Subject: Gas chromatograph with autosampler for our rental fleet

Dear design office,

We rent analytical instruments to contract laboratories. We need a benchtop gas chromatograph with one split/splitless inlet, a flame detector and an automatic liquid sampler, 800 sets a year. The units are moved often and used by people who have had an hour's training. Doors get pushed past their stops: 50 N at the oven door's free edge must do no harm.

It must run at least 120 samples over a weekend, with its rinse solvent and waste on board. The sampler carries 0.1 kg and travels at 250 mm/s. It doses in steps of 0.01 microlitre or finer. The oven must reach 450 °C, the inlet and detector 400 °C, and the oven must cool between runs with its door shut.

Customers keep their usual supplies: 12 x 32 mm vials, 10 microlitre syringes with 60 mm scale and 50 mm needle, 8 x 105 mm glass liners, 17 mm septa, and 30 m columns on 7 inch cages. Gas arrives in 1/8 inch tube: helium at 3 bar, hydrogen and air. Data leaves by RS-232 on a nine-pin D-sub.

The bench space is 1,000 mm wide, 1,000 mm deep and 1,300 mm high. That includes every position of the sampler, with the oven door shut. The whole set may weigh 85 kg, but two people carry it, so no single lift may exceed 55 kg. Supply is 230 V from a 16 A socket, 2,500 W at most. Rooms are at 15 to 35 °C. IEC 61010-1 applies.

Our price only works if a set costs you less than 9,000 euros to make. Septa, liners and columns must be changed on site by the user.

Kind regards,
Fleet purchasing

---

**What a weekend run asks for**

Three demands shape the machine. A needle must reach at least 120 vials and one inlet. An oven at 450 °C must sit beside electronics. The set must come apart into loads that two people can carry. I therefore split it into a body with oven, gas and mains, and a sampler that stands on top on two legs.

**From any vial to one inlet**

A carousel is the obvious rival. In a single ring at 14.6 mm pitch, 120 vials need 120 × 14.6 / π = 558 mm diameter, which would cover most of the 610 mm body and its ports. Several rings are smaller, but need a second motion and a transfer to the inlet.

A Cartesian sampler reaches a flat tray directly. Ten by fifteen places give 150 vials on 172 x 236 mm. The rail carries a carriage, an arm slides over it from front to back, and a turret on the arm's front end lifts the syringe. Travels are 655, 300 and 264 mm. The rearmost vial row is at y = 236.2 and the needle reaches 237, so the tray's position must be held.

A fixed arm with a turret running along it would always reach forward over the body's top. The sliding arm draws back, and its rear motor offsets part of the turret's weight.

**Belts, and a needle far from its rail**

Ball screws would place the needle more finely than it needs. The funnel above the septum is 5.5 mm wide, and a full motor step on a 20-tooth GT2 pulley is 40 / 200 = 0.2 mm. The cost aim decides for open-loop steppers and belts. All three axes share one layout, with the same guide blocks, pulleys and clamps.

X moves an estimated 8.7 kg. At 2 m/s² that takes 17 N, plus about 5 N for seals and belt: 22 N against 26 N rated. Y moves 8.1 kg and needs about 21 N of its 26 N.

With the arm fully forward, the turret (5.1 kg at 0.41 m) and the arm (3 kg at 0.13 m) put about 24 N m of roll on the X guide. Each of its two blocks takes roughly 4,610 N × 7.5 mm = 35 N m. Strength is ample; the needle's droop from play in one narrow guide remains to be measured.

Rail, arm and spine are 6063 extrusions with a closed box, which gives stiffness and houses the motor and, in rail and spine, a board.

**The last 50 mm, and the dose**

The syringe holds 10 microlitres over 60 mm. A belt's 0.2 mm step would dose 0.033 microlitre and miss the target. A lead screw of 2 mm lead moves 0.01 mm a step, or 0.0017 microlitre.

A sprung foot guides the thin needle and holds the vial down as the needle withdraws. At the bottom of an injection the foot's springs push up with 9 N and the balance spring with 12 N, against 10 N of weight. That leaves about 15 of the Z motor's 26 N for septum and friction. At the top the balance spring pulls only about 1 N, so without power the slide can sink. The needle's tip stays 2 mm inside the foot only until the foot lands on something. If that is a hand, the needle pricks it, whether the slide is driven or sinks. The Z motor therefore has a brake that grips when its power is cut. The sinking slide loads it with 9 N × 6.4 mm = 0.06 N m, and it holds 0.4 N m. With the brake the motor is 75 mm long and stands 31 mm out of the spine's back. How far the slide sinks before the brake grips is to be measured. Against the driven needle a brake doesn't help: before release, the sampler needs a guard that fits the bench space, lets hydrogen out at its top and cuts the drives when opened.

**An oven that grows**

The stainless liner is 270 mm square, with 170 mm of depth before the baffle for the column cage. At 450 °C it grows 0.8 %, about 1.1 mm a side. It hangs from its front rim with 1.5 mm of play to the insulation.

The insulation is about 30 mm of fibre board, and 58 mm at the rear. At 0.1 W/m K, the loss is 0.1 × 0.49 m² × 430 K / 0.03 m = 700 W, so a 2,000 W heater has reserve. Slabs of 50 mm would save heat but lengthen the unheated stem of inlet and detector by 20 mm.

To cool with the door shut, three flaps on one shaft open an intake and two outlets. A duct leads room air to the impeller's eye. The flap motor stands on the rear panel, away from the hot shell, and drives by belt.

**Heat at the foot of the glass liner**

The inlet's heated block stands on the deck, but the glass liner ends 32 mm below the block. A stainless stem alone would run cold there. An aluminium sleeve on the stem carries the block's heat down. Microporous jackets and lids enclose both blocks.

At 400 °C aluminium 6061 loses its temper. The blocks carry little load, but the sleeve's 0.05 mm press fit loses 12 mm × 6 × 10⁻⁶ × 380 K = 0.03 mm when hot, and creep can take the rest. It needs a clip or collar below it, and then a long hot test.

**Hydrogen, mains and a door opened hot**

Gas valves sit in a bay of their own at the top rear, walled off by a shelf and vented through slots at its top. Mains parts stand below.

The door switch lies in the coil circuit of a contactor, so opening the door stops heater and fan. The liner stays hot, and its mouth still needs a hot-surface mark. Each zone's twin sensor gives a second reading against overheating. The three M12 leads to the sampler are coded differently, so an untrained user can't swap them.

The door swings to 170 degrees and meets a 5 mm pin at each hinge. With 50 N at 383 mm, each pin takes 50 × 383 / 8 / 2 = 1,200 N at 3 mm, which bends it with 293 MPa. A 3 mm steel strip backs the frame behind the hinges. If only one pin touches, it bends with 586 MPa, and the 1.2 mm door pan has no strip; both must be worked out before release.

**Making 800 a year**

Press tools for some fifty sheet parts would not pay back, so these are laser cut and, where needed, bent: coated or galvanised steel for the chassis, mostly stainless where it is hot. Mouldings are kept for shapes that folding can't give, such as door skin, fascia, keypad pod, deck cover, turret covers and tray. Most of these have 3 mm walls and 1 degree of draft. The gas parts of inlet and detector are turned from free-cutting 303, their outer caps from brass. Blocks and slides are milled, from 6061 except for the acetal plunger slider. Motors, guides, valves, supplies and heaters are bought.

Flat cables roll in loops beside the guides. Board plugs in rail and turret stand at the open profile ends.

**Building and servicing**

The oven is built complete and lowered onto the base. Frame, bulkhead, door, electrics, gas panel and covers follow. The sampler stands on the body by four M5 screws; the tray holder comes off first, since it covers one of them. The arm lifts off by four M4 screws.

The septum cap is knurled and stands about 10 mm above the deck cover. Over a 400 °C inlet it can burn fingers, as can the detector's cap. A yellow label on the deck cover in front of each therefore bears the hot-surface mark, with the order to let the cap cool before it is touched. The glass liner comes out from above, and the column through the oven door. The deck cover lifts only after the solvent station is taken off by two thumb screws.

**Check against the brief**

- Space: 872 x 907 x 1,156 mm over all sampler positions, which leaves the guard 93 mm of depth; its fit is to be checked.
- Mass: 73 kg by estimate, in lifts of 48 and 25 kg. The guard may add just under 12 kg; to be weighed with it.
- Samples: 150 places, met; 120 runs in 60 hours leave 30 minutes each, to be tested. Two 100 ml bottles hold solvent and waste. The needle reaches only 46 mm down a bottle, so it can draw about 20 ml of a full 100; ten rinses of 10 microlitres a sample take 12 ml.
- Payload and speed: 0.1 kg and 250 mm/s, met by calculation; to be tested.
- Dose step: 0.0017 microlitre against 0.01, met in one direction; the lead nut's play on reversal is to be measured, as 0.06 mm equals 0.01 microlitre.
- Power: not shown; by nominal ratings, 2,000 W oven, 69 W fan, about 160 W at 24 V and at most 108 W for the sampler; about 2,400 W with losses. A heater 5 % over its rating would use up the margin, so the controller must cap its duty or a smaller heater go in, and this is to be measured.
- 450 °C, 400 °C and cooling, in rooms at 15 to 35 °C: to be tested.
- Door at 50 N: not shown, with 293 MPa in the pins if they share the load; to be tested once single pin and pan are worked out.
- Supplies, gas and data connections: met by size for vials (12.4 mm holes), liners (8.5 mm bore), septa (17 mm seat), syringe (60 mm stroke), column (270 mm mouth) and D-sub. Helium feeds two 1/8 inch ports, carrier and make-up, so a tee must be added.
- User changes of septum, liner and column: met; the liner needs a pin wrench.
- IEC 61010-1: not met until the needle is guarded and the oven's mouth marked; after that, to be tested.
- Cost: not costed; a priced parts list must show it under 9,000 euros. Open-loop belts, shared axis parts and folded sheet serve it.

Known trade-offs: the axes have no encoders, and X and Y no brakes, so all three must home again after a stop. Nor does anything hold X and Y in transport; locks must be added. On the rail's board, motor, handshake and station leads with one plug type could be swapped in a repair. Their plugs therefore differ in pitch: 3.96 mm for the motor, 2.5 mm for the handshake and 1.5 mm for the stations. The model still lacks the sampler's guard, whose frame, doors, door switches and vents have to be worked out.

design.py (build123d, millimetres) builds the pieces and their assembly, and ends with product, the parts list, where each made piece names the folder of its shop programs. Its other words: bodies: what moves as one, the first standing still; joins: how the copies of a body hold; joints: a tree, each at 0 in the pose drawn; stops: copies that meet at the end of a range; couples: gears, screws, belts and cables; followers: pushed along until they touch; springs: their two ends; cables: drawn only; order: each copy with the way it comes from, and how far; show: about six seconds of the product at work; yearly: how many are made in a year; spec: the ratings, loads, sizes and flows of such a product; drives: what moves each axis; tools: tool points with their payload; unit: two parts of one bought reducer or screw. Part 1 of 6:

FILE: design.py
"""Gas chromatograph with a three-axis liquid sampler."""
import math
from functools import cache
from typing import NamedTuple

from build123d import *


# ---- Fastenings
CLEAR = {2: 2.4, 2.5: 2.9, 3: 3.4, 4: 4.5, 5: 5.5}  # clearance holes
PITCH = {2: 0.4, 2.5: 0.45, 3: 0.5, 4: 0.7, 5: 0.8}
CAP_HEAD = {2: 3.8, 2.5: 4.5, 3: 5.5, 4: 7, 5: 8.5}  # ISO 4762
SUNK_HEAD = {3: 6.72, 4: 8.96, 5: 11.2}  # ISO 10642
CLINCH = {3: (4.2, 6.3, 1.5), 4: (5.4, 7.9, 2), 5: (6.4, 8.7, 2)}  # shank, body, height
PILOT, PASS = 2.7, 4  # for 3.5 tapping screws
SMALL_PILOT, SMALL_PASS = 2.3, 3.4  # for 2.9 tapping screws
WALL, DRAFT = 3, 1  # mouldings

# ---- Chassis
HALF = 305  # half the body's width
BASE_Z, TOP_Z = 20, 455
FRAME_Y, COLUMN_Y, REAR_Y = 35, 80, 600
BULKHEAD_X = 84
SHEET, BASE_SHEET = 1.2, 1.5
LIP, SIDE_LIP, SIDE_BEND = 18, 42, 5
BEAM_Z = 400  # the side panels come off below it while the sampler stands
INNER = HALF - SHEET
FLOOR_Z = BASE_Z + BASE_SHEET
UNDER_TOP = TOP_Z - SHEET
OPENING_X, OPENING_Z = (-268, 66), (66, 410)
WELL_X, WELL_Y = (-236, 44), (100, 300)
FOOT_D, FOOT_SEAT = 25, 5.6

# ---- Door
FRONT_Z = (18, TOP_Z)
DOOR_X, DOOR_RIM = (-HALF, 84), 33
CROWN_X, CROWN_HIGH, CROWN_R = -70, 51, 1530
EDGE_R, CORNER_R = 4, 6
RECESS, INLAY, INLAY_GAP = 3, 2.4, 0.6
RIB_PITCH, GROOVE_W, GROOVE_DEEP = 25.5, 1.6, 0.6
DOOR_SWEEP = [(-246, 445), (-237, 341), (-222, 250), (-196, 166), (-169, 92), (-132, 23)]
DOOR_INLAY_X, DOOR_RIB_Z, DOOR_RIBS = -294, 91, 14
HINGE_X, HINGE_Y, HINGE_Z = -299, 8, (97, 363)
LEAF, KNUCKLE_R, HINGE_PIN = 8, 5.5, 5
PAN_X, PAN_Y, PAN_Z = (-278, 79), 21, (50, 428)
PAD_HALF, PAD_SQUEEZE, RETAINER_D, RETAINER_T = 150, 4, 24, 3
DOOR_SWING = 170
LUG_TURN, LUG_LONG, STOP_PIN = 40, 9, 5  # the knuckle's lug, which meets the stop pin
SPIGOT, STRIP_T = 3.8, 3  # the hinge pin's shoulder stands in the fixed leaf, and a strip backs the frame

# ---- Fascia, latch and keypad
FASCIA_X = (86, HALF)
SCOOP_Y, CHEEK_Y, KINK_Z, LEAN = 3, -8, 128, 9.5
CHEEK = [(10, 95, 156), (110, 104, 160), (205, 121, 152), (300, 124, 144), (465, 124, 139)]  # height, end of the flat, foot of the slope
FASCIA_SWEEP = [(258, 448), (246, 300), (203, 125), (163, 23)]
FASCIA_INLAY_X, FASCIA_RIB_Z, FASCIA_RIBS = 299, 38, 16
BUTTON_X, BUTTON_Z, BUTTON_W, BUTTON_H, BUTTON_DEEP = 107, 235, 22, 46, 13
LATCH_Y, LATCH_Z, LATCH_SHEET, LATCH_SWING, TONGUE = 10, 300, 3, 7, 9
BLADE_Y, BLADE_HALF = 48, 9
STRIKER_X, STRIKER_NOSE, STRIKER_FOOT, CATCH = 76, 60, 266, 4
SWITCH_Z, SWITCH_TRAVEL = 278, 5
POD_X, POD_Z, POD_HIGH = 219, 440, 52
POD_HALF, POD_LONG, POD_TIP_R = 75, 313, 43
PANE_W, PANE_H, PANE_T, DISPLAY_S = 128, 50, 1.5, 36  # _S: down the pod from its top
KEY_W, KEY_H, KEY_ROW, KEY_COLUMN, KEY_GAP, KEY_PROUD = 14.5, 9.5, 13.3, 17.7, 0.4, 3
KEYBOARD_Z, BOARD_T = 41.4, 1.6
MAT_T, KEY_TRAVEL, PILL_D, PILL_T = 1.5, 0.6, 5, 0.5

# ---- Deck cover
COVER_X, COVER_Y, COVER_HIGH, COVER_DRAFT = (-251, 59), (80, 438), 36, 6
INLET_HOLE, DETECTOR_SLOT, PLUG_AT, PLUG_D = 36, (62, 50), (-33, 200), 5

# ---- Oven, about the middle of its mouth
OVEN_X, OVEN_Y, OVEN_Z = -96, 58, 240
MOUTH, LINER_DEEP, LINER_T = 135, 240, 0.8
RIM_T, BAFFLE_Y, BAFFLE_R, BAFFLE_HALF, GRILLE_R = 0.8, 170, 110, 116, 72
SHELL, SHELL_DEEP, SHELL_T, SLAB = 168, 302, 1, 30
SHELL_FRONT, RIM_LIP = 14, 30  # the shell's sides are short enough to clear the brake's ram, and the rim laps them
GROWTH = 1.5  # play round the liner, which grows 0.8 % at 450 C, and round all that passes it
POCKET_HALF, POCKET_DEEP, REBATE = MOUTH + LINER_T + GROWTH, LINER_DEEP + LINER_T + 2, 8  # the liner's room between the slabs, which lap at the corners
DECK_Z, DECK_T = 167, 1.5
FAN_Z, FAN_Y, FAN_R, FAN_T, FAN_BLADES, FAN_SHAFT = 20, 184, 95, 1.5, 6, 8
FAN_MOTOR_Y, FAN_MOTOR_PCD, FAN_NOSE, FAN_FLAT, HUB_LONG = SHELL_DEEP + 40, 112, 6, 2.4, 5
BRIDGE_HALF, BRIDGE_T, BRIDGE_LIP = 60, 2, 20
HEATER_R, HEATER_D, HEATER_Y = 105, 7, (198, 210, 222)
TERMINAL_ANGLES, SUPPORT_ANGLES, BUSH_D, BUSH_COLLAR, BUSH_LONG, BEAD_LONG = (58, 44), (30, 150, 270), 10, 13, 8, 8
OUTLET_X, OUTLET_D, VENT_Z, INTAKE_W, INTAKE_H = 98, 64, -98, 84, 52
EYE_D, INTAKE_DEEP, INTAKE_WALL = 80, 28, 6  # the intake's duct, which opens behind the impeller's eye
SHUTTER_Z, SHUTTER_SHAFT, SHUTTER_FLAT, FLAP_T, SHUTTER_SWING = -182, 8, 3, 1.5, 70
SHUTTER_BELT, SHUTTER_TEETH, SHUTTER_MOTOR_Y, BEARING_PLATE = 610, 40, 496, 3
DUCT_HALF, DUCT_Y, DUCT_TOP = 42, (SHELL_DEEP + 5, 538), -43
EXHAUST_HALF, EXHAUST_WINDOW = 44, (44, 200)
CAGE_R, CAGE_Y, HOOK_HALF, HOOK_Z = (86, 94), (132, 148), 15, 100
PROBE_X, PROBE_Z, PROBE_D = 112, 105, 3
HANDLE_X, HANDLE_Y, HANDLE_HALF, HANDLE_HIGH = 103, 46, 32, 62

# ---- Inlet and detector, about the top of their heater blocks
PORT_Y = 140
INLET_X, DETECTOR_X = 7, -69
BLOCK_HALF, BLOCK_Y, BLOCK_HIGH, BLOCK_GAP = 19, (-16, 30), 40, 4  # both stand on the deck
STEM_D, STEM_LONG, NOSE_LONG, FLANGE_D, FLANGE_T, FLANGE_HOLES = 12, 80, 8, 36, 4, 28
INLET_RISE, RISE_BACK, NECK_D, NECK_PLAY, SLEEVE_LONG, SLEEVE_GRIP = 18, 7, 18, 0.1, 74, 0.05  # the inlet's block rises round the needle, and a sleeve heats the liner's foot
CARTRIDGE_AT, SENSOR_AT = (-9, 22), (9, 22)
GLASS_D, GLASS_LONG, GLASS_Z = 8, 105, -72  # standard liner, 8 x 105
SEPTUM_D, SEPTUM_T, SEPTUM_Z = 17, 4, 39  # standard septum, 17 mm
SEPTUM_SQUEEZE = 0.6
SEAL_Z, SEAL_HIGH, SEAL_SQUEEZE = 8.5, 5, 1  # the liner's seal, drawn as its cap has squeezed it
INLET_PORTS = (6.2, 14.5, 23.5)  # split, below the seal; carrier, above it; purge, above the liner cap's thread
LINER_THREAD, WRENCH_PINS = (16.5, 22.5), 7
TUBE_D, SPLIT_D = 1.6, 3.2  # 1/16 and 1/8 inch tube
JACKET, LID_HIGH = 6, 7
INLET_BOX_TOP = 26
TOWER_AF, TOWER_TOP, EXHAUST_Z, JET_D = 22, 44, 46.5, 0.5
HYDROGEN_Z, AIR_Z, FLAME_Z, SIGNAL_Z = FLANGE_T / 2, 14.5, 19, 33.5

# ---- Electrics and gas
MANIFOLD_X, MANIFOLD_Z, MANIFOLD, VALVE_PITCH = (146, 240), 402, (84, 32, 26), 26
GAS_BAY_X, GAS_BAY_Y, GAS_BAY_Z = 301, 448, (354, 451)  # a shelf walls the gas modules off from the mains
MAIN_BOARD, CARD_BOARD, STANDOFF = (200, 140), (120, 70), 8
MAIN_AT, CARD_AT, BIAS_AT = (250, 230), (200, 370), (300, 385)
TRANSFORMER_AT, SUPPLY_AT, RELAY_AT, CONTACTOR_AT = (215, 200), (240, 400), (145, 340), (145, 450)
COOLER_X, COOLER_Z, COOLER_HOLES = 195, 280, 71.5
MAINS_X, MAINS_Z = 250, 80
SOCKET_Z, SOCKET_X, DATA_X, DATA_HOLES = 185, (135, 175, 215), 260, 25  # the last: D-sub 9
MAIN_PLUGS = {"supply": (-65, -58), "relay": (20, -58), "contactor": (40, -58), "host": (70, -58), "serial": (88, -42), "handshake": (88, -20), "cooler": (88, 14), "shutters": (88, 30),
              "flow": (88, 45), "keypad": (-80, 58), "card": (-60, 58), "door": (-41, 58), "probe": (-24, 58), "inlet": (17, 58), "detector": (39, 58), "valves": (68, 58)}
CARD_PLUGS = {"main": (0, -26), "signal": (-30, 24), "igniter": (30, 24), "bias": (44, -4)}
KEYPAD_PLUGS = {"main": (-14, -156), "display": (-24, -72)}
# The plugs of rail and turret board stand at the open end of their profile, where a finger reaches them.
# On the rail board, motor, handshake and stations have JST VH, XH and ZH plugs, so that none fits another's place
RAIL_PLUGS = {"supply": (56, 32), "flat": (56, 4), "motor": (56, -24), "lamps": (72, -32), "serial": (72, -14), "handshake": (72, 2), "sensor": (72, 17), "stations": (72, 32)}
TURRET_PLUGS = {"y sensor": (-34, -62), "slide": (-14, -62), "flat": (12, -62), "z sensor": (34, -62), "y motor": (-26, -48), "brake": (0, -48), "z motor": (26, -48)}
SLIDE_PLUGS = {"flat": (-6, 8), "motor": (-12, -11), "plunger": (2, -11), "foot": (13, -11)}

# ---- Sampler: rail and what hangs from it
RAIL_X, RAIL_Y, RAIL_Z = (-364, 484), (335, 441), (649, 745)
END_CAP, PROFILE_WALL, SEAT = 12, 3, 6
SLOT_Y, SLOT_LIP, SLOT_NUT = (372, 426), 2, 5  # T-slots
HANGER_Y, HANGER_T, HANGER_W, HANGER_LONG, HANGER_HOLES = 399, 5, 20, 70, 24
LEG_X, LEG = (-274.5, 289.5), (20, 40)
BAR, BAR_Y, BAR_HOLES = (25, 420, 12), (36, 110), (20, 405)
CHEEK_FRONT, CHEEK_BACK, CHEEK_END, CHEEK_FOOT = 345, 425, 254, 478
HOLDER_X, HOLDER_CHEEK, HOLDER_FLOOR, HOLDER_BACK, HOLDER_TOP = (229, 401), 8, 490, 360, 4
HOLDER_FRONT, HOLDER_SHEET = 40, 2
TRAY_Y, TRAY_HIGH, TRAY_WALL, TRAY_FLOOR = (16, 252), 39, 2.5, 17
VIAL_HOLE, VIAL_PITCH, VIAL_GRID = 12.4, (15.6, 14.6), (10, 15)  # for 12 x 32 vials
WASH_X, WASH_ARM, WASH_W, WASH_Y, WASH_Z = 145, 6, 20, (100, 254), (483, 524)
WASH_HOLE, WASH_PITCH, WASH_VIALS = 15.5, 28, 5  # for 15 x 45 vials
WASH_BLOCK = (26, 40, 28)
TAG_T = 2.5  # the memory that tells the controller which station hangs there
STATION_X, STATION_Y, STATION_Z, STATION_BOW, STATION_T = (-221, -99), (200, 379), (498, 613), 8, 1.5
BOTTLE_D, BOTTLE_HIGH, BOTTLE_APART, BOTTLE_Y, RACK_Z = 52, 95, 56, 233, 545  # two 100 ml bottles, for solvent and for waste

# ---- Sampler: the three belt axes
GUIDE_W, GUIDE_HR, GUIDE_H, GUIDE_PITCH, GUIDE_SEAT = 15, 10, 16, 40, 5.5  # size 15 miniature guide
BLOCK_LONG, BLOCK_W, BLOCK_HOLES, BLOCK_APART = 42, 32, (20, 25), 50
BELT_V, BELT_W, BELT_LIFT, BELT_BACK, BELT_LAND = 30, 6, 9, 0.38, 0.25  # GT2
TEETH, BELT_PITCH = 20, 2
PULLEY_R = TEETH * BELT_PITCH / (2 * math.pi)
PULLEY_MID = 11.5  # from the hub's end to the middle of the teeth
BUFFER_D, BUFFER_HIGH, BUFFER_SEAT = 12, 14, 4
TENSIONER_T = 4
NEMA17, NEMA17_HOLES, NEMA_PILOT = 42.3, 31, 22
NEMA11, NEMA11_HOLES, NEMA11_LONG = 28, 23, 32
SENSOR, SLIDE_SENSOR, SENSOR_SEAT, LEAD_WAY = (20, 8, 9), 14, 6.5, 8  # a sensor's JST GH plug passes its lead's way
CLAMP_LONG, CLAMP_V, CLAMP_SCREW = 24, (16.5, 29.5), (7, 19.6)
X_GUIDE_Y, X_SEAT_Z, FLAT_LANE = 393, 718, 27.5  # the flat cable's lane lies behind the guide, open to the top
SLIDER_HALF, SLIDER_T, SADDLE_T, SADDLE_SCREW = 55, 15, 6, (50, 11)
FLAT_WAY, CLIP_FROM = 13, 16  # for flat cables 12 wide, each held by a clip beside its way
RAIL_BOARD, RAIL_BOARD_Z = (160, 99.4), 668
RAIL_SOCKET_X, STATION_SOCKET_X, RAIL_SOCKET_Z = (-250, -80, -50), (105, 225), 690

# ---- Sampler: arm and turret, about the needle's line
NEEDLE_X = -144
ARM_HALF, ARM_LONG, ARM_Z, ARM_GUIDE = 45, 465, (757, 826), -18
ARM_SEAT = X_SEAT_Z + 2 * GUIDE_H + SLIDER_T + SADDLE_T
SPINE_HALF, SPINE_Y, SPINE_Z, SPINE_SEAT, SPINE_GUIDE = 52, (28, 96), (621, 1150), 46, 11
CAP_T, TURRET_BOARD, TURRET_BOARD_Y = 3, (97.4, 140), 82
HOOD_HALF, HOOD_FRONT, HOOD_RIM, HOOD_LIP = 46, -40, 33.5, 2.5
HOOD_SEAM, HOOD_Z = 874, (618, 1156)
HOOD_LINES, COVER_LINES, SEAM_W, SEAM_DEEP, CATCH_Z = (1149,), (628, 640, 862), 0.8, 0.4, (862, 895)
WINDOW_HALF, WINDOW_Z = 32, (647, 696, 843)
SLIDE_HALF, SLIDE_T, SLIDE_Z = 40, 6, (618, 901)
SLIDE_Y = SPINE_SEAT - GUIDE_H - SLIDE_T
SHELF_HALF, SHELF_FRONT, SHELF_T, SHELF_Z = 24, -18, 8, (618, 674)
MOUNT_Z, MOUNT_FRONT, SCREW_Y, SCREW_D, SCREW_LEAD, LEAD_SCREW_LONG = 804, -6, 9, 5, 2, 100
MINI_RAIL_Z, MINI_H, MINI_BLOCK, MINI_HOLES = (690, 790), 8, 22.5, (8, 12)  # size 7 guide
MINI_SEAT, MINI_PITCHES = 2.5, (-45, -15, 15, 45)
PLUNGER_Z, PLUNGER_BLOCK, PLUNGER_RANGE = 726, (20, 23, 18), (-15, 45)
BARREL_D, BARREL_Z, NEEDLE_LONG, NEEDLE_HUB = 6.6, (598, 682), 50, (3, 4)  # 10 microlitre syringe
TIP_Z = BARREL_Z[0] - NEEDLE_HUB[1] - NEEDLE_LONG
ROD_X, ROD_D, FOOT_Z, FOOT_TRAVEL = 18, 3, (542, 545, 550), 48
BALANCE_X, BALANCE_Z = 37, (715, 1135)
SLIDE_BOARD, SLIDE_BOARD_MID, SLIDE_SPACER = (56, 36), (8, 874), 3


# ======== Ways of drawing ========
WAYS = {"+X": (1, 0, 0), "-X": (-1, 0, 0), "+Y": (0, 1, 0), "-Y": (0, -1, 0), "+Z": (0, 0, 1), "-Z": (0, 0, -1)}
LOW = (Align.MIN, Align.MIN, Align.MIN)
STANDING = (Align.CENTER, Align.CENTER, Align.MIN)
HOME = Location()
CUT = Mode.SUBTRACT


def site(x, y, z, way="+Z", turn=0):
    """A place whose z axis points that way; for a screw, out of the face on which its head bears."""
    return Plane((x, y, z), (0, 1, 0) if way[1] == "X" else (1, 0, 0), WAYS[way]).location * Rot(0, 0, turn)


def within(frame, sites):
    return [frame * s for s in sites]


def sunk(sites, depth):
    return [s * Pos(0, 0, -depth) for s in sites]


def grid(dx, dy, z=0, way="+Z"):
    return [site(i * dx / 2, j * dy / 2, z, way) for i in (-1, 1) for j in (-1, 1)]


def both(half):
    return (-half, half)


def tan(degrees):
    return math.tan(math.radians(degrees))


def block(x, y, z, mode=Mode.ADD):
    with Locations((x[0], y[0], z[0])):
        Box(x[1] - x[0], y[1] - y[0], z[1] - z[0], align=LOW, mode=mode)


def rod(d, z, mode=Mode.ADD, at=(0, 0)):
    with Locations((*at, z[0])):
        Cylinder(d / 2, z[1] - z[0], align=STANDING, mode=mode)


def holes(sites, d, depth=6, above=0):
    with Locations(*sunk(sites, depth)):
        Cylinder(d / 2, depth + above, align=STANDING, mode=CUT)


def tapped(sites, d, depth, pitch=None):
    """Blind threads, drilled three pitches deeper than they are tapped."""
    pitch = pitch or PITCH[d]
    holes(sites, d, depth)
    holes(sites, d - pitch, depth + 3 * pitch)


def countersunk(sites, d, depth):
    holes(sites, CLEAR[d], depth)
    high = (SUNK_HEAD[d] - CLEAR[d]) / 2
    with Locations(*sunk(sites, high)):
        Cone(CLEAR[d] / 2, SUNK_HEAD[d] / 2, high, align=STANDING, mode=CUT)


def counterbored(sites, d, depth, above):
    holes(sites, CLEAR[d], depth)
    holes(sites, math.ceil(CAP_HEAD[d] + 0.5), 0, above)


def outline(points, plane=Plane.XY):
    """A face through corners (u, v) or (u, v, radius)."""
    with BuildSketch(plane) as shape:
        Polygon(*[p[:2] for p in points], align=None)
        for p in points:
            if len(p) == 3:
                fillet(shape.vertices().sort_by_distance((p[0], p[1], 0))[0], p[2])
    return shape.sketch


def panel(u, v, radius=0, plane=Plane.XY):
    with BuildSketch(plane) as shape:
        with Locations((sum(u) / 2, sum(v) / 2)):
            RectangleRounded(u[1] - u[0], v[1] - v[0], radius) if radius else Rectangle(u[1] - u[0], v[1] - v[0])
    return shape.sketch


def patch(u, v, mode=Mode.ADD):
    with Locations((u[0], v[0])):
        Rectangle(u[1] - u[0], v[1] - v[0], align=(Align.MIN, Align.MIN), mode=mode)


def across(axis, at=0):
    """The sketch plane square to an axis: (y, z) for X, (x, z) for Y, (x, y) for Z."""
    return {"X": Plane.YZ.offset(at), "Y": Plane.XZ.offset(-at), "Z": Plane.XY.offset(at)}[axis]


def prism(axis, span, points, mode=Mode.ADD):
    extrude(outline(points, across(axis, span[0])), span[1] - span[0], dir=WAYS["+" + axis], mode=mode)


def turned(points):
    """A round piece from its half section (diameter, z)."""
    revolve(outline([(d / 2, z) for d, z in points], Plane.XZ), Axis.Z)


def slots(sites, long, wide, depth=4):
    with BuildSketch(*[Plane(s) for s in sites]) as shape:
        SlotOverall(long, wide)
    extrude(shape.sketch, depth, both=True, mode=CUT)


def fold(axis, span, points, t, radius=None):
    """Sheet of thickness t, bent about that axis. The points follow one face, with the metal on their left; a third value is that bend's inside radius."""
    path = [Vector(*p[:2]) for p in points]
    ways = [(b - a).normalized() for a, b in zip(path, path[1:])]
    lefts = [Vector(-w.Y, w.X) for w in ways]
    near, far = [points[0][:2]], [tuple(path[0] + lefts[0] * t)[:2]]
    for k in range(1, len(path) - 1):
        r = points[k][2] if len(points[k]) == 3 else radius or t
        outside = ways[k - 1].cross(ways[k]).Z > 0
        mitre = path[k] + (lefts[k - 1] + lefts[k]) * (t / (1 + lefts[k - 1].dot(lefts[k])))
        near.append((*points[k][:2], r + t * outside))
        far.append((mitre.X, mitre.Y, r + t * (not outside)))
    near.append(points[-1][:2])
    far.append(tuple(path[-1] + lefts[-1] * t)[:2])
    prism(axis, span, near + far[::-1])


def pan(x, y, z, face, lips, t, radius=None):
    """A sheet on one face of the box x, y, z, with lips bent up on other faces: {face: None, or (height, from, to) along the bend}."""
    box, normal = {"X": x, "Y": y, "Z": z}, face[1]
    r = radius or t
    level, inward = (box[normal][0], 1) if face[0] == "-" else (box[normal][1], -1)
    flat = {a: (lo + (r + t) * ("-" + a in lips), hi - (r + t) * ("+" + a in lips)) for a, (lo, hi) in box.items()}
    flat[normal] = sorted((level, level + inward * t))
    block(flat["X"], flat["Y"], flat["Z"])
    for side, sizes in lips.items():
        along = next(a for a in "XYZ" if a not in (normal, side[1]))
        high, *span = sizes or (box[normal][1] - box[normal][0],)
        span = span or (flat[along][0] + t * ("-" + along in lips), flat[along][1] - t * ("+" + along in lips))
        edge, back = (box[side[1]][0], 1) if side[0] == "-" else (box[side[1]][1], -1)
        points = [(edge + back * (r + t + 1), level), (edge, level), (edge, level + inward * high)]
        turns_left = back * inward < 0
        if side[1] > normal:
            points, turns_left = [p[::-1] for p in points], not turns_left
        fold(along, span, points if turns_left else points[::-1], t, r)


def bosses(sites, d, high, mode=CUT):
    """Drafted posts that rise from the sites toward a moulding's face."""
    with Locations(*sites):
        Cone(d / 2, d / 2 + high * tan(0.5), high, align=STANDING, mode=mode)


def pins(sites, d, high):
    with Locations(*sunk(sites, 1)):
        Cone(d / 2 + 0.05, d / 2 + 0.05 - (high + 1) * tan(0.5), high + 1, align=STANDING)


def moulding(outer, room):
    with BuildPart() as piece:
        add(outer)
        add(room, mode=CUT)
    return piece.part


# ======== Places ========
DOOR = site(0, DOOR_RIM, 0, "-Y")
FASCIA = site(0, COLUMN_Y, 0, "-Y")
POD = Pos(POD_X, SCOOP_Y + (POD_Z - KINK_Z) * tan(LEAN), POD_Z) * Rot(90 - LEAN, 0, 0)
OVEN = Pos(OVEN_X, OVEN_Y, OVEN_Z)
BLOCK_TOP = OVEN_Z + DECK_Z + DECK_T + BLOCK_GAP + BLOCK_HIGH
INLET, DETECTOR = Pos(INLET_X, PORT_Y, BLOCK_TOP), Pos(DETECTOR_X, PORT_Y, BLOCK_TOP)
TURRET = Pos(NEEDLE_X, PORT_Y, 0)
RAIL_MID = (sum(RAIL_Y) / 2, sum(RAIL_Z) / 2)
TRAY = Pos(sum(HOLDER_X) / 2, sum(TRAY_Y) / 2, HOLDER_FLOOR)


def local(frame, sites):
    return within(frame.inverse(), sites)


DOOR_SCREWS = [site(x, PAN_Y + SHEET, z, "+Y") for x in (-262, OVEN_X, 66) for z in (68, 410)]
FASCIA_SCREWS = [site(x, COLUMN_Y + SHEET, z, "+Y") for x, z in ((200, 60), (284, 60), (165, 420), (284, 420))]
FASCIA_SEATS = local(FASCIA, [s * Pos(0, 0, -SHEET) * Rot(180, 0, 0) for s in FASCIA_SCREWS])
POD_BOSSES = [site(-65, -78, 0), site(65, -78, 0), site(0, -302, 0)]
KEYBOARD_BOSSES = [site(i * u, -s, KEYBOARD_Z + BOARD_T) for u, s in ((50, 103), (48, 190), (32, 276)) for i in (-1, 1)]
DISPLAY_Z = POD_HIGH - WALL - 10
DISPLAY_BOSSES = within(Pos(0, -DISPLAY_S), grid(122, 44, DISPLAY_Z))
KEYS = [(-41, 117, 17, 17), (10, 117, 19, KEY_H), (41, 117, 17, 17),  # stop, prepare, start: across, down, width, height
        *[((c - 2.5) * KEY_COLUMN, 136 + r * KEY_ROW, KEY_W, KEY_H) for r in range(3) for c in range(6)],
        *[(-32, 178.5 + r * KEY_ROW, KEY_W, KEY_H) for r in range(6)],
        *[(32 - c * KEY_COLUMN, 178.5 + r * KEY_ROW, KEY_W, KEY_H) for r in range(6) for c in range(1 if r == 1 else 3)],
        (32 - 1.5 * KEY_COLUMN, 178.5 + KEY_ROW, KEY_W + KEY_COLUMN, KEY_H),
        *[((c - (n - 1) / 2) * KEY_COLUMN, 263 + r * KEY_ROW, KEY_W, KEY_H) for r, n in enumerate((4, 3, 3)) for c in range(n)]]
PILLS = [Pos(u, -s, KEY_TRAVEL) for u, s, w, h in KEYS]
LAMPS = [(36, 70 + 5 * k) for k in range(6)] + [(-52, 70), (-52, 91)]
RAMP = [(-26, 91, 20, 0), (-7, 83, 18, 48), (3.5, 74, 7, 0), (15, 83, 18, -48)]  # lit bars of the run's progress: across, down, length, angle
TRAY_BOSSES = [site(i * 76, j * 111, TRAY_FLOOR) for i in (-1, 1) for j in (-1, 1)]

# Chassis screws, named for the piece under their heads
FRAME_TO_BASE = [site(OVEN_X, FRAME_Y, 30, "-Y")]
SILL_SCREWS = [site(OVEN_X + x, FRAME_Y - SHEET, 31, "-Y") for x in both(148)]
FRAME_TO_BULKHEAD = [site(75, FRAME_Y, z, "-Y") for z in (70, 230, 420)]
BULKHEAD_TO_BASE = [site(BULKHEAD_X + 11, y, FLOOR_Z + SHEET) for y in (130, 540)]
COLUMN_TO_BASE = [site(200, COLUMN_Y + 11, FLOOR_Z + SHEET)]
COLUMN_TO_BULKHEAD = [site(BULKHEAD_X + 2 * SHEET, COLUMN_Y + 11, z, "+X") for z in (100, 380)]
REAR_TO_BASE = [site(x, REAR_Y, 30, "+Y") for x in (-270, OVEN_X, 200)]
REAR_TO_BULKHEAD = [site(BULKHEAD_X + 11, REAR_Y, z, "+Y") for z in (120, 340)]
LEFT_SCREWS, RIGHT_SCREWS = [[site(x, y, z, way) for y in (front + 11, REAR_Y - 11) for z in (150, BEAM_Z - 20, BEAM_Z + 10, BEAM_Z + 36)] + [site(x, y, 30, way) for y in (200, 450)]
                             for x, front, way in ((-HALF, FRAME_Y, "-X"), (HALF, COLUMN_Y, "+X"))]
TOP_SCREWS = [site(x, y, TOP_Z) for x, y in ((OVEN_X, FRAME_Y + 11), (48, FRAME_Y + 11), (190, COLUMN_Y + 11), (BULKHEAD_X + 11, 460), (-200, REAR_Y - 11), (200, REAR_Y - 11))]
FEET = [site(x, y, BASE_Z) for x in both(283) for y in (118, 560)]
COVER_STUDS = [site(x, y, UNDER_TOP) for x in (COVER_X[0] + 8, COVER_X[1] - 8) for y in (COVER_Y[0] + 8, COVER_Y[1] - 8)]  # they keep the deck cover off the hot cap
BASE_EARTHS = [site(x, 545, BASE_Z) for x in (200, 165)]  # the first takes only the supply's earth
REAR_EARTH = [site(165, REAR_Y, 110, "-Y")]
BAR_SCREWS = [[site(x, y + along, TOP_Z + BAR[2]) for along in BAR_HOLES] for x, y in zip(LEG_X, BAR_Y)]
WIRE_WAYS = [site(BULKHEAD_X, y, z, "-X") for y, z in ((370, 428), (430, 330))]
GAS_WAY = [site(BULKHEAD_X, 480, 420, "-X")]
KEYPAD_WAY = [site(205, COLUMN_Y, 310, "-Y")]
VALVE_WAY = [site(190, GAS_BAY_Y, 426, "-Y")]
SHELF_TO_BULKHEAD = [site(BULKHEAD_X + 2 * SHEET, y, GAS_BAY_Z[0] + 11, "+X") for y in (470, 570)]
REAR_TO_SHELF = [site(240, REAR_Y, GAS_BAY_Z[0] + 11, "+Y")]
GRILLES = [site(OVEN_X + x, REAR_Y, sum(EXHAUST_WINDOW) / 2, "+Y") for x in both(OUTLET_X)]
GRILLE_HOLES = grid(2 * EXHAUST_HALF + 10, 120, SHELL_T)
WAY_D = 24

# Door and latch
FIXED_LEAF_X, DOOR_LEAF_X = (-297, -286), (-270, -254)
DOOR_STOP = Rot(0, 0, LUG_TURN - DOOR_SWING) * Pos(-KNUCKLE_R - STOP_PIN / 2, 1 - LUG_LONG)  # from the hinge's axis; 50 N at the door's edge bend it with 300 MPa
FIXED_LEAF_SCREWS = [site(x, FRAME_Y + SHEET + STRIP_T, z - LEAF / 2, "+Y") for z in HINGE_Z for x in FIXED_LEAF_X]
DOOR_LEAF_SCREWS = [site(x, PAN_Y + SHEET, z + LEAF / 2, "+Y") for z in HINGE_Z for x in DOOR_LEAF_X]
RETAINERS = [site(OVEN_X + x, OVEN_Y, OVEN_Z + z, "+Y") for x in both(100) for z in both(85)]
STRIKER_SCREWS = [site(64, PAN_Y + SHEET + LATCH_SHEET, z, "+Y") for z in (273, 287)]
LEVER_X = BUTTON_X - LATCH_SHEET / 2
BRACKET_X = LEVER_X + LATCH_SHEET + 0.2
LATCH_POSTS = [site(LEVER_X - 9, 38, z, "-X") for z in (LATCH_Z, 252)]  # screws on which the spring hangs
BRACKET_SCREWS = [site(124, COLUMN_Y - LATCH_SHEET, z, "-Y") for z in (256, 300)]
DOOR_SWITCH = site(BULKHEAD_X - 4, STRIKER_NOSE + SWITCH_TRAVEL, SWITCH_Z, "-Y")
SWITCH_SCREWS = [site(BULKHEAD_X + SHEET, DOOR_SWITCH.position.Y + 7, SWITCH_Z + z, "+X") for z in both(9.5)]

# Oven, in its own frame
LEG_Z = FLOOR_Z - OVEN_Z
PORTS = [(x - OVEN_X, PORT_Y - OVEN_Y) for x in (INLET_X, DETECTOR_X)]
FAN = site(0, 0, FAN_Z, "+Y")


def flanks(x, spots):
    return [site(side * x, y, z, way) for side, way in ((-1, "-X"), (1, "+X")) for y, z in spots]


RIM_SCREWS = flanks(SHELL + RIM_T, [((SHELL_FRONT + RIM_LIP) / 2, z) for z in both(110)])
FLOOR_SCREWS = flanks(SHELL, [(60, -177), (210, -177)])
DECK_SCREWS = flanks(SHELL + DECK_T, [(60, 157), (210, 157)])
PLATE_SCREWS = flanks(SHELL + BEARING_PLATE, [(SHELL_DEEP - 34, -196), (SHELL_DEEP - 14, -196)])
OVEN_FEET = [site(x, y, LEG_Z - BASE_SHEET, "-Z") for x in both(SHELL - 11) for y in (60, 220)]
BAFFLE_SCREWS = [site(x, LINER_DEEP - RIM_T, FAN_Z + z, "-Y") for x in both(BAFFLE_HALF + 9) for z in both(9)] + [site(0, BAFFLE_Y - 9, RIM_T - MOUTH)]
SUPPORTS = [site(0, LINER_DEEP, FAN_Z, "-Y", angle) for angle in SUPPORT_ANGLES]
MOTOR_BRACKET_SCREWS = flanks(SHELL + BRIDGE_T, [(SHELL_DEEP - 18, FAN_Z + z) for z in both(42)])
FAN_SCREWS = [site(x, FAN_MOTOR_Y + 3, FAN_Z + z, "+Y") for x in both(FAN_MOTOR_PCD / math.sqrt(8)) for z in both(FAN_MOTOR_PCD / math.sqrt(8))]
TERMINALS = [site(HEATER_R * math.cos(a), SHELL_DEEP, FAN_Z + HEATER_R * math.sin(a), "+Y") for a in map(math.radians, TERMINAL_ANGLES)]
TAG_LEVEL = BUSH_LONG + BEAD_LONG + 3.2  # between two nuts on each live pin
PROBE = site(PROBE_X, SHELL_DEEP, PROBE_Z, "+Y")
PROBE_SCREW = [PROBE * Pos(11, 0, 1)]
OVEN_EARTH = [site(148, SHELL_DEEP - SHELL_T, 135, "+Y")]
SHUTTER_Y = SHELL_DEEP + FLAP_T + SHUTTER_FLAT
FLAP_X = (-OUTLET_X, 0, OUTLET_X)
FLAP_SCREWS = [site(x + dx, SHELL_DEEP, SHUTTER_Z, "-Y") for x in FLAP_X for dx in both(9)]
SHUTTER_APART = 274.9  # closes the 610 mm belt on 20 and 40 teeth
SHUTTER_HUB = BEARING_PLATE + 2.1  # from the shell's side to the pulleys
SHUTTER_MOTOR = site(-SHELL, SHUTTER_MOTOR_Y, SHUTTER_Z + math.sqrt(SHUTTER_APART ** 2 - (SHUTTER_MOTOR_Y - SHUTTER_Y) ** 2), "-X")
SHUTTER_BRACKET_SCREWS = [site(OVEN_X - SHELL - 15, REAR_Y, OVEN_Z + SHUTTER_MOTOR.position.Z + z, "+Y") for z in both(20)]
DUCT_SCREWS = [site(x + dx, sum(DUCT_Y) / 2, LEG_Z + SHELL_T) for x in both(OUTLET_X) for dx in both(DUCT_HALF + 9)]
FLANGE_SCREWS = [site(x, 0, FLANGE_T) for x in both(FLANGE_HOLES / 2)]
BLOCK_SET_SCREWS = [site(x, BLOCK_Y[1], -12, "+Y") for x, y in (CARTRIDGE_AT, SENSOR_AT)]
BOX_HALF, DECK_LEVEL = 34, -BLOCK_HIGH - BLOCK_GAP
BOX_SCREWS = [site(x, 6, DECK_LEVEL + SHELL_T) for x in both(BOX_HALF + 9)]
DECK_THREADS, DECK_HOLES = [local(OVEN, within(port, sunk(FLANGE_SCREWS, FLANGE_T - DECK_LEVEL))) for port in (DETECTOR, INLET)]
DECK_PILOTS = local(OVEN, within(INLET, BOX_SCREWS))
TOWER_PORTS = [site(0, -TOWER_AF / 2, FLAME_Z, "-Y"), site(0, TOWER_AF / 2, SIGNAL_Z, "+Y")]  # igniter, signal socket

# Electrics and gas
MAIN, CARD = [site(BULKHEAD_X + STANDOFF, y, z, "+X") for y, z in (MAIN_AT, CARD_AT)]
MAIN_HOLES = [site(i * (MAIN_BOARD[0] / 2 - 6), j * (MAIN_BOARD[1] / 2 - 6), 0) for i in (-1, 0, 1) for j in (-1, 0, 1) if i or j]
CARD_HOLES = grid(CARD_BOARD[0] - 12, CARD_BOARD[1] - 12)
BOARD_POSTS = within(MAIN, MAIN_HOLES) + within(CARD, CARD_HOLES)
BIAS, BIAS_HOLES = site(BULKHEAD_X + SHEET, *BIAS_AT, "+X"), [site(x, 0, 2) for x in both(25)]
TRANSFORMER, SUPPLY, RELAY, CONTACTOR = [Pos(x, y, FLOOR_Z) for x, y in (TRANSFORMER_AT, SUPPLY_AT, RELAY_AT, CONTACTOR_AT)]
TRANSFORMER_HOLES, SUPPLY_HOLES = grid(100, 130, 2), [site(0, y, -BASE_SHEET, "-Z") for y in both(33)]
RELAY_HOLES, CONTACTOR_HOLES = [site(0, y, 3) for y in both(23.8)], [site(0, y, 3) for y in both(35)]
COOLER = site(COOLER_X, REAR_Y - SHEET, COOLER_Z, "-Y")
COOLER_SCREWS = within(COOLER, grid(COOLER_HOLES, COOLER_HOLES, -SHEET, "-Z"))
MAINS = site(MAINS_X, REAR_Y, MAINS_Z, "+Y")
MAINS_SCREWS = [MAINS * Pos(x, 0, 3) for x in both(23)]
SOCKETS = [site(x, REAR_Y, SOCKET_Z, "+Y") for x in SOCKET_X]
DATA = site(DATA_X, REAR_Y, SOCKET_Z, "+Y")
JACK_SCREWS = [DATA * Pos(x, 0) for x in both(DATA_HOLES / 2)]
MANIFOLDS = [Pos(x, REAR_Y - SHEET - MANIFOLD[1] / 2, MANIFOLD_Z) for x in MANIFOLD_X]
CHANNELS = [k * VALVE_PITCH for k in (-1, 0, 1)]
GAS_IN = [site(x, MANIFOLD[1] / 2, -11, "+Y") for x in CHANNELS]
GAS_OUT = [site(x, -MANIFOLD[1] / 2, -19, "-Y") for x in CHANNELS]
MANIFOLD_SCREWS = [site(x, MANIFOLD[1] / 2 + SHEET, -20, "+Y") for x in both(VALVE_PITCH / 2)]


class BeltAxis(NamedTuple):
    """Guide, motor, belt and idler on a seat. In its frame x runs toward the motor, y toward the belt and z out of the seat."""
    frame: Location
    at: float
    travel: tuple
    motor_at: float
    idler_at: float

    def sites(self, spots, z=0):
        return [self.frame * Pos(u, v, z) for u, v in spots]

    def ends(self):
        reach = (BLOCK_APART + BLOCK_LONG) / 2
        return self.at + self.travel[0] - reach, self.at + self.travel[1] + reach

    def guide_long(self):
        return self.ends()[1] - self.ends()[0] - 1

    def guide(self):
        return self.sites([(sum(self.ends()) / 2, 0)])

    def guide_screws(self, z=0):
        return self.sites([(sum(self.ends()) / 2 + u, 0) for u in guide_holes(self.guide_long())], z)

    def blocks(self):
        return self.sites([(self.at + u, 0) for u in both(BLOCK_APART / 2)])

    def block_screws(self):
        return [b * s for b in self.blocks() for s in grid(*BLOCK_HOLES, GUIDE_H + 3)]

    def buffers(self, z=0):
        return self.sites([(self.ends()[0] - BUFFER_D / 2, 0), (self.ends()[1] + BUFFER_D / 2, 0)], z)

    def sensor(self):
        return self.sites([(self.ends()[1] + 1 + SENSOR[0] / 2, -12)])

    def motor(self):
        return self.frame * Pos(self.motor_at, BELT_V, -SEAT)

    def motor_screws(self):
        return within(self.motor(), grid(NEMA17_HOLES, NEMA17_HOLES, SEAT))

    def idler(self):
        return self.frame * Pos(self.idler_at, BELT_V, 0)

    def tensioner_screws(self, z=0):
        return within(self.idler(), [Pos(u, 3, z) for u in (22, 34)])

    def clamp(self):
        return self.frame * Pos(self.at, 0, GUIDE_H)

    def clamp_screws(self):
        return within(self.clamp(), [Pos(u, CLAMP_SCREW[1], 3) for u in both(CLAMP_SCREW[0])])

    def wire_ways(self):
        return self.sites([(self.ends()[1] + SENSOR[0] + 8, -12)])


def guide_holes(long):
    count = int((long - 12) // GUIDE_PITCH) + 1
    return [(k - (count - 1) / 2) * GUIDE_PITCH for k in range(count)]


ARM_FRONT = PORT_Y + SPINE_Y[1]
X = BeltAxis(site(0, X_GUIDE_Y, X_SEAT_Z, "+Z", 180), -NEEDLE_X, (-544, 111), 338, -470)
Y = BeltAxis(site(NEEDLE_X + ARM_GUIDE, ARM_FRONT, ARM_SEAT, "-Z", -90), X_GUIDE_Y - ARM_FRONT, (-97, 203), 440, 16)
Z = BeltAxis(site(NEEDLE_X + SPINE_GUIDE, PORT_Y + SPINE_SEAT, 0, "-Y", 90), 855, (-89, 175), 1124, 735)
CARRIAGE = Pos(NEEDLE_X, X_GUIDE_Y, X_SEAT_Z + GUIDE_H + SLIDER_T)  # the face between slider and saddle
SADDLE_SCREWS = grid(2 * SADDLE_SCREW[0], 2 * SADDLE_SCREW[1], SADDLE_T)
SADDLE_DOWELS = [site(x, 0, SADDLE_T) for x in both(SADDLE_SCREW[0])]
SADDLE_WAY = [site(28, FLAT_LANE, SADDLE_T)]
ARM = Pos(NEEDLE_X, ARM_FRONT, 0)
ARM_PORTS = [(x, z) for x in both(ARM_HALF - 6.5) for z in (ARM_SEAT + SEAT + 4, ARM_Z[1] - 7)]
ARM_WAY = [site(28, 230, ARM_SEAT, "-Z")]
SPINE_SCREWS = [site(x, SPINE_Y[1] - PROFILE_WALL, z, "-Y") for x, z in ARM_PORTS]
SPINE_PORTS = [(x, SPINE_SEAT + SEAT + 4) for x in both(SPINE_HALF - 6)]
SPINE_WAYS = [site(-36.5, SPINE_SEAT, 930, "-Y"), site(0, SPINE_Y[1], 800, "+Y"), site(SPINE_GUIDE - BELT_V, SPINE_Y[1], 1070, "+Y")]  # the last: for the brake's lead
TURRET_PIN = [site(30, SPINE_Y[1], SPINE_Z[0] + TURRET_BOARD[1] - 7, "+Y")]
RAIL_PIN = [site(RAIL_X[1] - RAIL_BOARD[0] + 7, 403, RAIL_Z[0], "-Z")]
RAIL_BOARD_AT = Pos(RAIL_X[1] - RAIL_BOARD[0] / 2, RAIL_MID[0], RAIL_BOARD_Z)
TURRET_BOARD_AT = TURRET * site(0, TURRET_BOARD_Y + BOARD_T, SPINE_Z[0] + TURRET_BOARD[1] / 2, "-Y")
DRIVER_WAYS = [Pos(s.position.X, s.position.Y, RAIL_Z[1]) for s in X.motor_screws() + X.tensioner_screws() if s.position.Y < X_GUIDE_Y - 27]
RAIL_WAY = [site(70, X_GUIDE_Y + FLAT_LANE, X_SEAT_Z)]
RAIL_SOCKETS, STATION_SOCKETS = [[site(x, RAIL_Y[1], RAIL_SOCKET_Z, "+Y") for x in xs] for xs in (RAIL_SOCKET_X, STATION_SOCKET_X)]
END_CAPS = [site(RAIL_X[0], *RAIL_MID, "-X", 180), site(RAIL_X[1], *RAIL_MID, "+X")]
HUNG_Z = RAIL_Z[0] - HANGER_T
HANGER_SCREWS = [site(0, y, HANGER_T) for y in both(HANGER_HOLES / 2)]
HOLDER_HANGERS = (HOLDER_X[0] + 15, HOLDER_X[1] - 15)
WASH_HANGER, STATION_HANGER = WASH_X + WASH_ARM + WASH_BLOCK[0] / 2, STATION_X[0] + LEG[0] / 2
WASH_HOLES = [site(WASH_X + WASH_ARM + WASH_W / 2, sum(WASH_Y) / 2 + (k - (WASH_VIALS - 1) / 2) * WASH_PITCH, WASH_Z[1]) for k in range(WASH_VIALS)]
RACK_SCREWS = [site(WASH_X, sum(WASH_Y) / 2 + y, WASH_Z[0] + 12, "-X") for y in both(1.5 * WASH_PITCH)]
WASH_BLOCK_SCREWS = [site(WASH_X, HANGER_Y, HUNG_Z - z, "-X") for z in (8, 20)]
STATION_SCREWS = [site(STATION_HANGER, STATION_Y[1] - STATION_T, z, "-Y") for z in (560, 600)]
BOTTLES = [Pos(sum(STATION_X) / 2 + x, BOTTLE_Y, STATION_Z[0] + STATION_T) for x in both(BOTTLE_APART / 2)]
STATION_TAGS = [site(WASH_HANGER, HANGER_Y + WASH_BLOCK[1] / 2, 626, "+Y"), site(HOLDER_X[0] + 21, HOLDER_BACK + HOLDER_SHEET, 622, "+Y")]
TRAY_PINS = [site(0, y, -2) for y in both(4.5 * VIAL_PITCH[1])]

# Syringe slide, about the needle's line
MINI = site(0, SLIDE_Y, 0, "-Y", 90)
MINI_SCREWS = [MINI * Pos(sum(MINI_RAIL_Z) / 2 + u, 0, 0) for u in MINI_PITCHES]
PLUNGER_STOPS = [site(6.5, SLIDE_Y, PLUNGER_Z + end + side * (MINI_BLOCK + CAP_HEAD[3]) / 2, "-Y") for end, side in zip(PLUNGER_RANGE, (-1, 1))]
PLUNGER_FRONT, PLUNGER_FOOT = SLIDE_Y - MINI_H - PLUNGER_BLOCK[1], PLUNGER_Z - PLUNGER_BLOCK[2] / 2
PLUNGER_SCREWS = [site(k * MINI_HOLES[1] / 2, PLUNGER_FRONT, PLUNGER_Z - k * MINI_HOLES[0] / 2, "-Y") for k in (-1, 1)]
GRIP_SCREW = [site(-7, 0, PLUNGER_FOOT - 0.5, "-Z")]
NUT_SCREW = [site(PLUNGER_BLOCK[0] / 2, SCREW_Y, PLUNGER_FOOT + PLUNGER_BLOCK[2] - 3.5, "+X")]  # keeps the lead nut from turning and creeping out
SHELF_SCREWS = [site(x, SLIDE_Y + 3, SHELF_T / 2, "+Y") for x in both(14)]
LATCH_SCREWS = [site(x, -11, SHELF_T + 1) for x in both(13)]
MOUNT_SCREWS = [site(x, MOUNT_FRONT, MOUNT_Z + SHELF_T / 2, "-Y") for x in both(16.5)]
PLUNGER_MOTOR = site(0, SCREW_Y, MOUNT_Z + SHELF_T, "-Z")
PLUNGER_SENSOR = site(-10.5 - SLIDE_SENSOR / 2, SLIDE_Y, 701, "-Y", 180)  # it looks across 2 mm at the carriage, which covers it in the last millimetre
FOOT_SENSOR = site(ROD_X, 4 + SLIDE_SENSOR / 2, SHELF_T, "+Z", 90)  # on the upper shelf; the rod rises before it as the foot lands
SLIDE_SENSORS = [PLUNGER_SENSOR, Pos(0, 0, SHELF_Z[1]) * FOOT_SENSOR]
SLIDE_BOARD_AT = site(SLIDE_BOARD_MID[0], SLIDE_Y - SLIDE_SPACER, SLIDE_BOARD_MID[1], "-Y")
SLIDE_BOARD_HOLES = [Pos(x, 0) for x in both(SLIDE_BOARD[0] / 2 - 5)]
SLIDE_WAY = [site(-31, SLIDE_Y + SLIDE_T, 865, "+Y")]
BALANCE_POSTS = [site(BALANCE_X, SLIDE_Y, BALANCE_Z[0], "-Y"), site(BALANCE_X, SPINE_SEAT - 16, BALANCE_Z[1], "-Y")]


# ======== Mouldings: each is an outer body less its room, and is drawn along its pull, z ========
def crown(under):
    with BuildPart() as drum:
        with Locations(site(CROWN_X, TOP_Z / 2, CROWN_HIGH - CROWN_R, "+Y", -90)):
            Cylinder(CROWN_R - under, 2 * TOP_Z)
    return drum.part


def swept_field(sweep, edge, grow, level):
    """The field between an upright edge and a sweeping curve."""
    side = grow * math.copysign(1, sweep[0][0] - edge)
    curve = [(x + side, z + grow * ((k == 0) - (k == len(sweep) - 1))) for k, (x, z) in enumerate(sweep)]
    with BuildSketch(Plane.XY.offset(level)) as field:
        with BuildLine():
            Spline(*curve)
            Polyline(curve[-1], (edge - side, curve[-1][1]), (edge - side, curve[0][1]), curve[0])
        make_face()
    return field.sketch


def door_field(grow, under):
    with BuildPart() as field:
        extrude(swept_field(DOOR_SWEEP, DOOR_INLAY_X, grow, 10), CROWN_HIGH, dir=(0, 0, 1))
        add(crown(under), mode=CUT)
    return field.part


def door_body(inset):
    with BuildPart() as body:
        u, v = [(lo + inset, hi - inset) for lo, hi in (DOOR_X, FRONT_Z)]
        extrude(panel(u, v, CORNER_R - inset), CROWN_HIGH + 5, taper=DRAFT)
        add(crown(inset), mode=Mode.INTERSECT)
        fillet(body.faces().sort_by(Axis.Z)[-1].edges(), EDGE_R - inset * 0.8)
    return body.part


@cache
def door_skin_outer():
    with BuildPart() as outer:
        add(door_body(0))
        add(door_field(0, RECESS), mode=CUT)
        for z in HINGE_Z:  # notches for the hinges
            prism("X", (-HALF - 1, HINGE_X + KNUCKLE_R + 1), [(z - LEAF - 1.5, -1), (z + LEAF + 4, -1), (z + LEAF + 4.6, CROWN_HIGH), (z - LEAF - 2.1, CROWN_HIGH)], CUT)
    return outer.part

@cache
def door_skin_room():
    seats = within(DOOR.inverse(), [s * Pos(0, 0, -SHEET) * Rot(180, 0, 0) for s in DOOR_SCREWS])
    with BuildPart() as room:
        add(door_body(WALL))
        add(door_field(WALL, RECESS + WALL), mode=CUT)
        bosses(seats, 7, CROWN_HIGH)
        pins(seats, PILOT, 12)
        for z in (44, 434):  # ribs along the top and bottom edges
            prism("X", (DOOR_X[0], DOOR_X[1]), [(z - 0.6, 24), (z + 0.6, 24), (z + 0.9, CROWN_HIGH), (z - 0.9, CROWN_HIGH)], CUT)
    return room.part


def make_door_skin():
    return moulding(door_skin_outer(), door_skin_room())


@cache
def door_inlay_outer():
    with BuildPart() as outer:
        add(door_field(-INLAY_GAP, RECESS + 2))
        add(crown(RECESS - INLAY), mode=Mode.INTERSECT)
        with BuildPart(mode=CUT):
            for k in range(DOOR_RIBS):
                z = DOOR_RIB_Z + k * RIB_PITCH
                block((-HALF, 0), (z - GROOVE_W / 2, z + GROOVE_W / 2), (0, CROWN_HIGH))
            add(crown(RECESS - INLAY + GROOVE_DEEP), mode=CUT)
    return outer.part


def door_inlay_room():
    return crown(RECESS)


def make_door_inlay():
    """A ribbed panel that lies in the door's recess with an edge of its own."""
    return moulding(door_inlay_outer(), door_inlay_room())


def scoop_level(height, under=0):
    return COLUMN_Y - SCOOP_Y - under - max(height - KINK_Z, 0) * tan(LEAN)


def scoop(under):
    """All that lies behind the fascia's leaning face."""
    with BuildPart() as slab:
        top = TOP_Z + 20
        prism("X", (0, HALF + 30), [(0, -30), (top, -30), (top, scoop_level(top, under)), (KINK_Z, scoop_level(0, under)), (0, scoop_level(0, under))])
    return slab.part


def fascia_cheek(under):
    """The raised strip beside the door, which falls away to the scoop."""
    top = COLUMN_Y - CHEEK_Y - under
    sections = []
    for height, flat, foot in CHEEK:
        a, b = (flat - under * 0.5, top), (foot - under * 0.8, scoop_level(height, under) - 4)
        with BuildSketch(across("Y", height)) as section:
            with BuildLine():
                Bezier(a, ((a[0] + b[0]) / 2, top), b)
                Polyline(b, (b[0], -10), (70, -10), (70, top), a)
            make_face()
        sections.append(section.sketch)
    with BuildPart() as cheek:
        loft(sections)
    return cheek.part


def fascia_field(grow, under):
    with BuildPart() as field:
        extrude(swept_field(FASCIA_SWEEP, FASCIA_INLAY_X, grow, 5), COLUMN_Y, dir=(0, 0, 1))
        add(scoop(under), mode=CUT)
    return field.part


def fascia_body(inset):
    u, v = [(lo + inset, hi - inset) for lo, hi in (FASCIA_X, FRONT_Z)]
    with BuildPart() as body:
        add(scoop(inset))
        add(fascia_cheek(inset))
        extrude(panel(u, v, CORNER_R - inset), COLUMN_Y + 20, taper=DRAFT, mode=Mode.INTERSECT)
        if not inset:
            right = [e for e in body.edges() if e.center().X > HALF - 3 and e.center().Z > 20 and e.length > 50 and abs((e % 0.5).Y) > 0.9]
            top = [e for e in body.edges() if all(end.Z > 20 and end.Y > TOP_Z - 10 for end in e.vertices())]
            fillet(right + top, 2)
    return body.part


@cache
def fascia_outer():
    with BuildPart() as outer:
        add(fascia_body(0))
        add(fascia_field(0, INLAY), mode=CUT)
        with BuildSketch(Plane.XY.offset(COLUMN_Y)):
            with Locations((BUTTON_X, BUTTON_Z)):
                Ellipse(BUTTON_W / 2 + 0.6, BUTTON_H / 2 + 1.5)
        extrude(amount=20, mode=CUT)
        with Locations(*[Pos(s.position.X, s.position.Y) for s in local(FASCIA, within(POD, sunk(POD_BOSSES, 2)))]):
            Cylinder(2.5, COLUMN_Y, align=STANDING, mode=CUT)
        extrude(panel((185, 225), (300, 318), 4), COLUMN_Y, taper=-DRAFT, mode=CUT)  # for the keypad's cable
        with Locations(*sunk(FASCIA_SEATS, -11)):  # the posts are cored from the front, under pod and inlay
            Cone(4.5, 4.5 + COLUMN_Y * tan(DRAFT), COLUMN_Y, align=STANDING, mode=CUT)
    return outer.part


@cache
def fascia_room():
    with BuildPart() as room:
        add(fascia_body(WALL))
        add(fascia_field(WALL, INLAY + WALL), mode=CUT)
        bosses(FASCIA_SEATS, 7, 9)
        with Locations(*sunk(FASCIA_SEATS, -8.5)):
            Cone(7, 7 + COLUMN_Y * tan(DRAFT), COLUMN_Y, align=STANDING, mode=CUT)
        pins(FASCIA_SEATS, PILOT, 11)
        low, high, deep = SWITCH_Z - 18, LATCH_Z + BLADE_HALF + 9, COLUMN_Y - BLADE_Y + 4
        prism("X", (FASCIA_X[0] - 2, FASCIA_X[0] + 6), [(low - 2, 0), (high + 2, 0), (high, deep), (low, deep)])  # way for the latch and the switch's screws
    return room.part


def make_fascia():
    return moulding(fascia_outer(), fascia_room())


@cache
def fascia_inlay_outer():
    with BuildPart() as outer:
        add(fascia_field(-INLAY_GAP, INLAY + 2))
        add(scoop(0), mode=Mode.INTERSECT)
        with BuildPart(mode=CUT):
            for k in range(FASCIA_RIBS):
                z = FASCIA_RIB_Z + k * RIB_PITCH
                block(FASCIA_X, (z - GROOVE_W / 2, z + GROOVE_W / 2), (0, COLUMN_Y))
            add(scoop(GROOVE_DEEP), mode=CUT)
        with Locations(*[Pos(s.position.X, s.position.Y) for s in local(FASCIA, within(POD, sunk(POD_BOSSES[1:], 2)))]):
            Cylinder(2.5, COLUMN_Y, align=STANDING, mode=CUT)
    return outer.part


def fascia_inlay_room():
    return scoop(INLAY)


def make_fascia_inlay():
    return moulding(fascia_inlay_outer(), fascia_inlay_room())
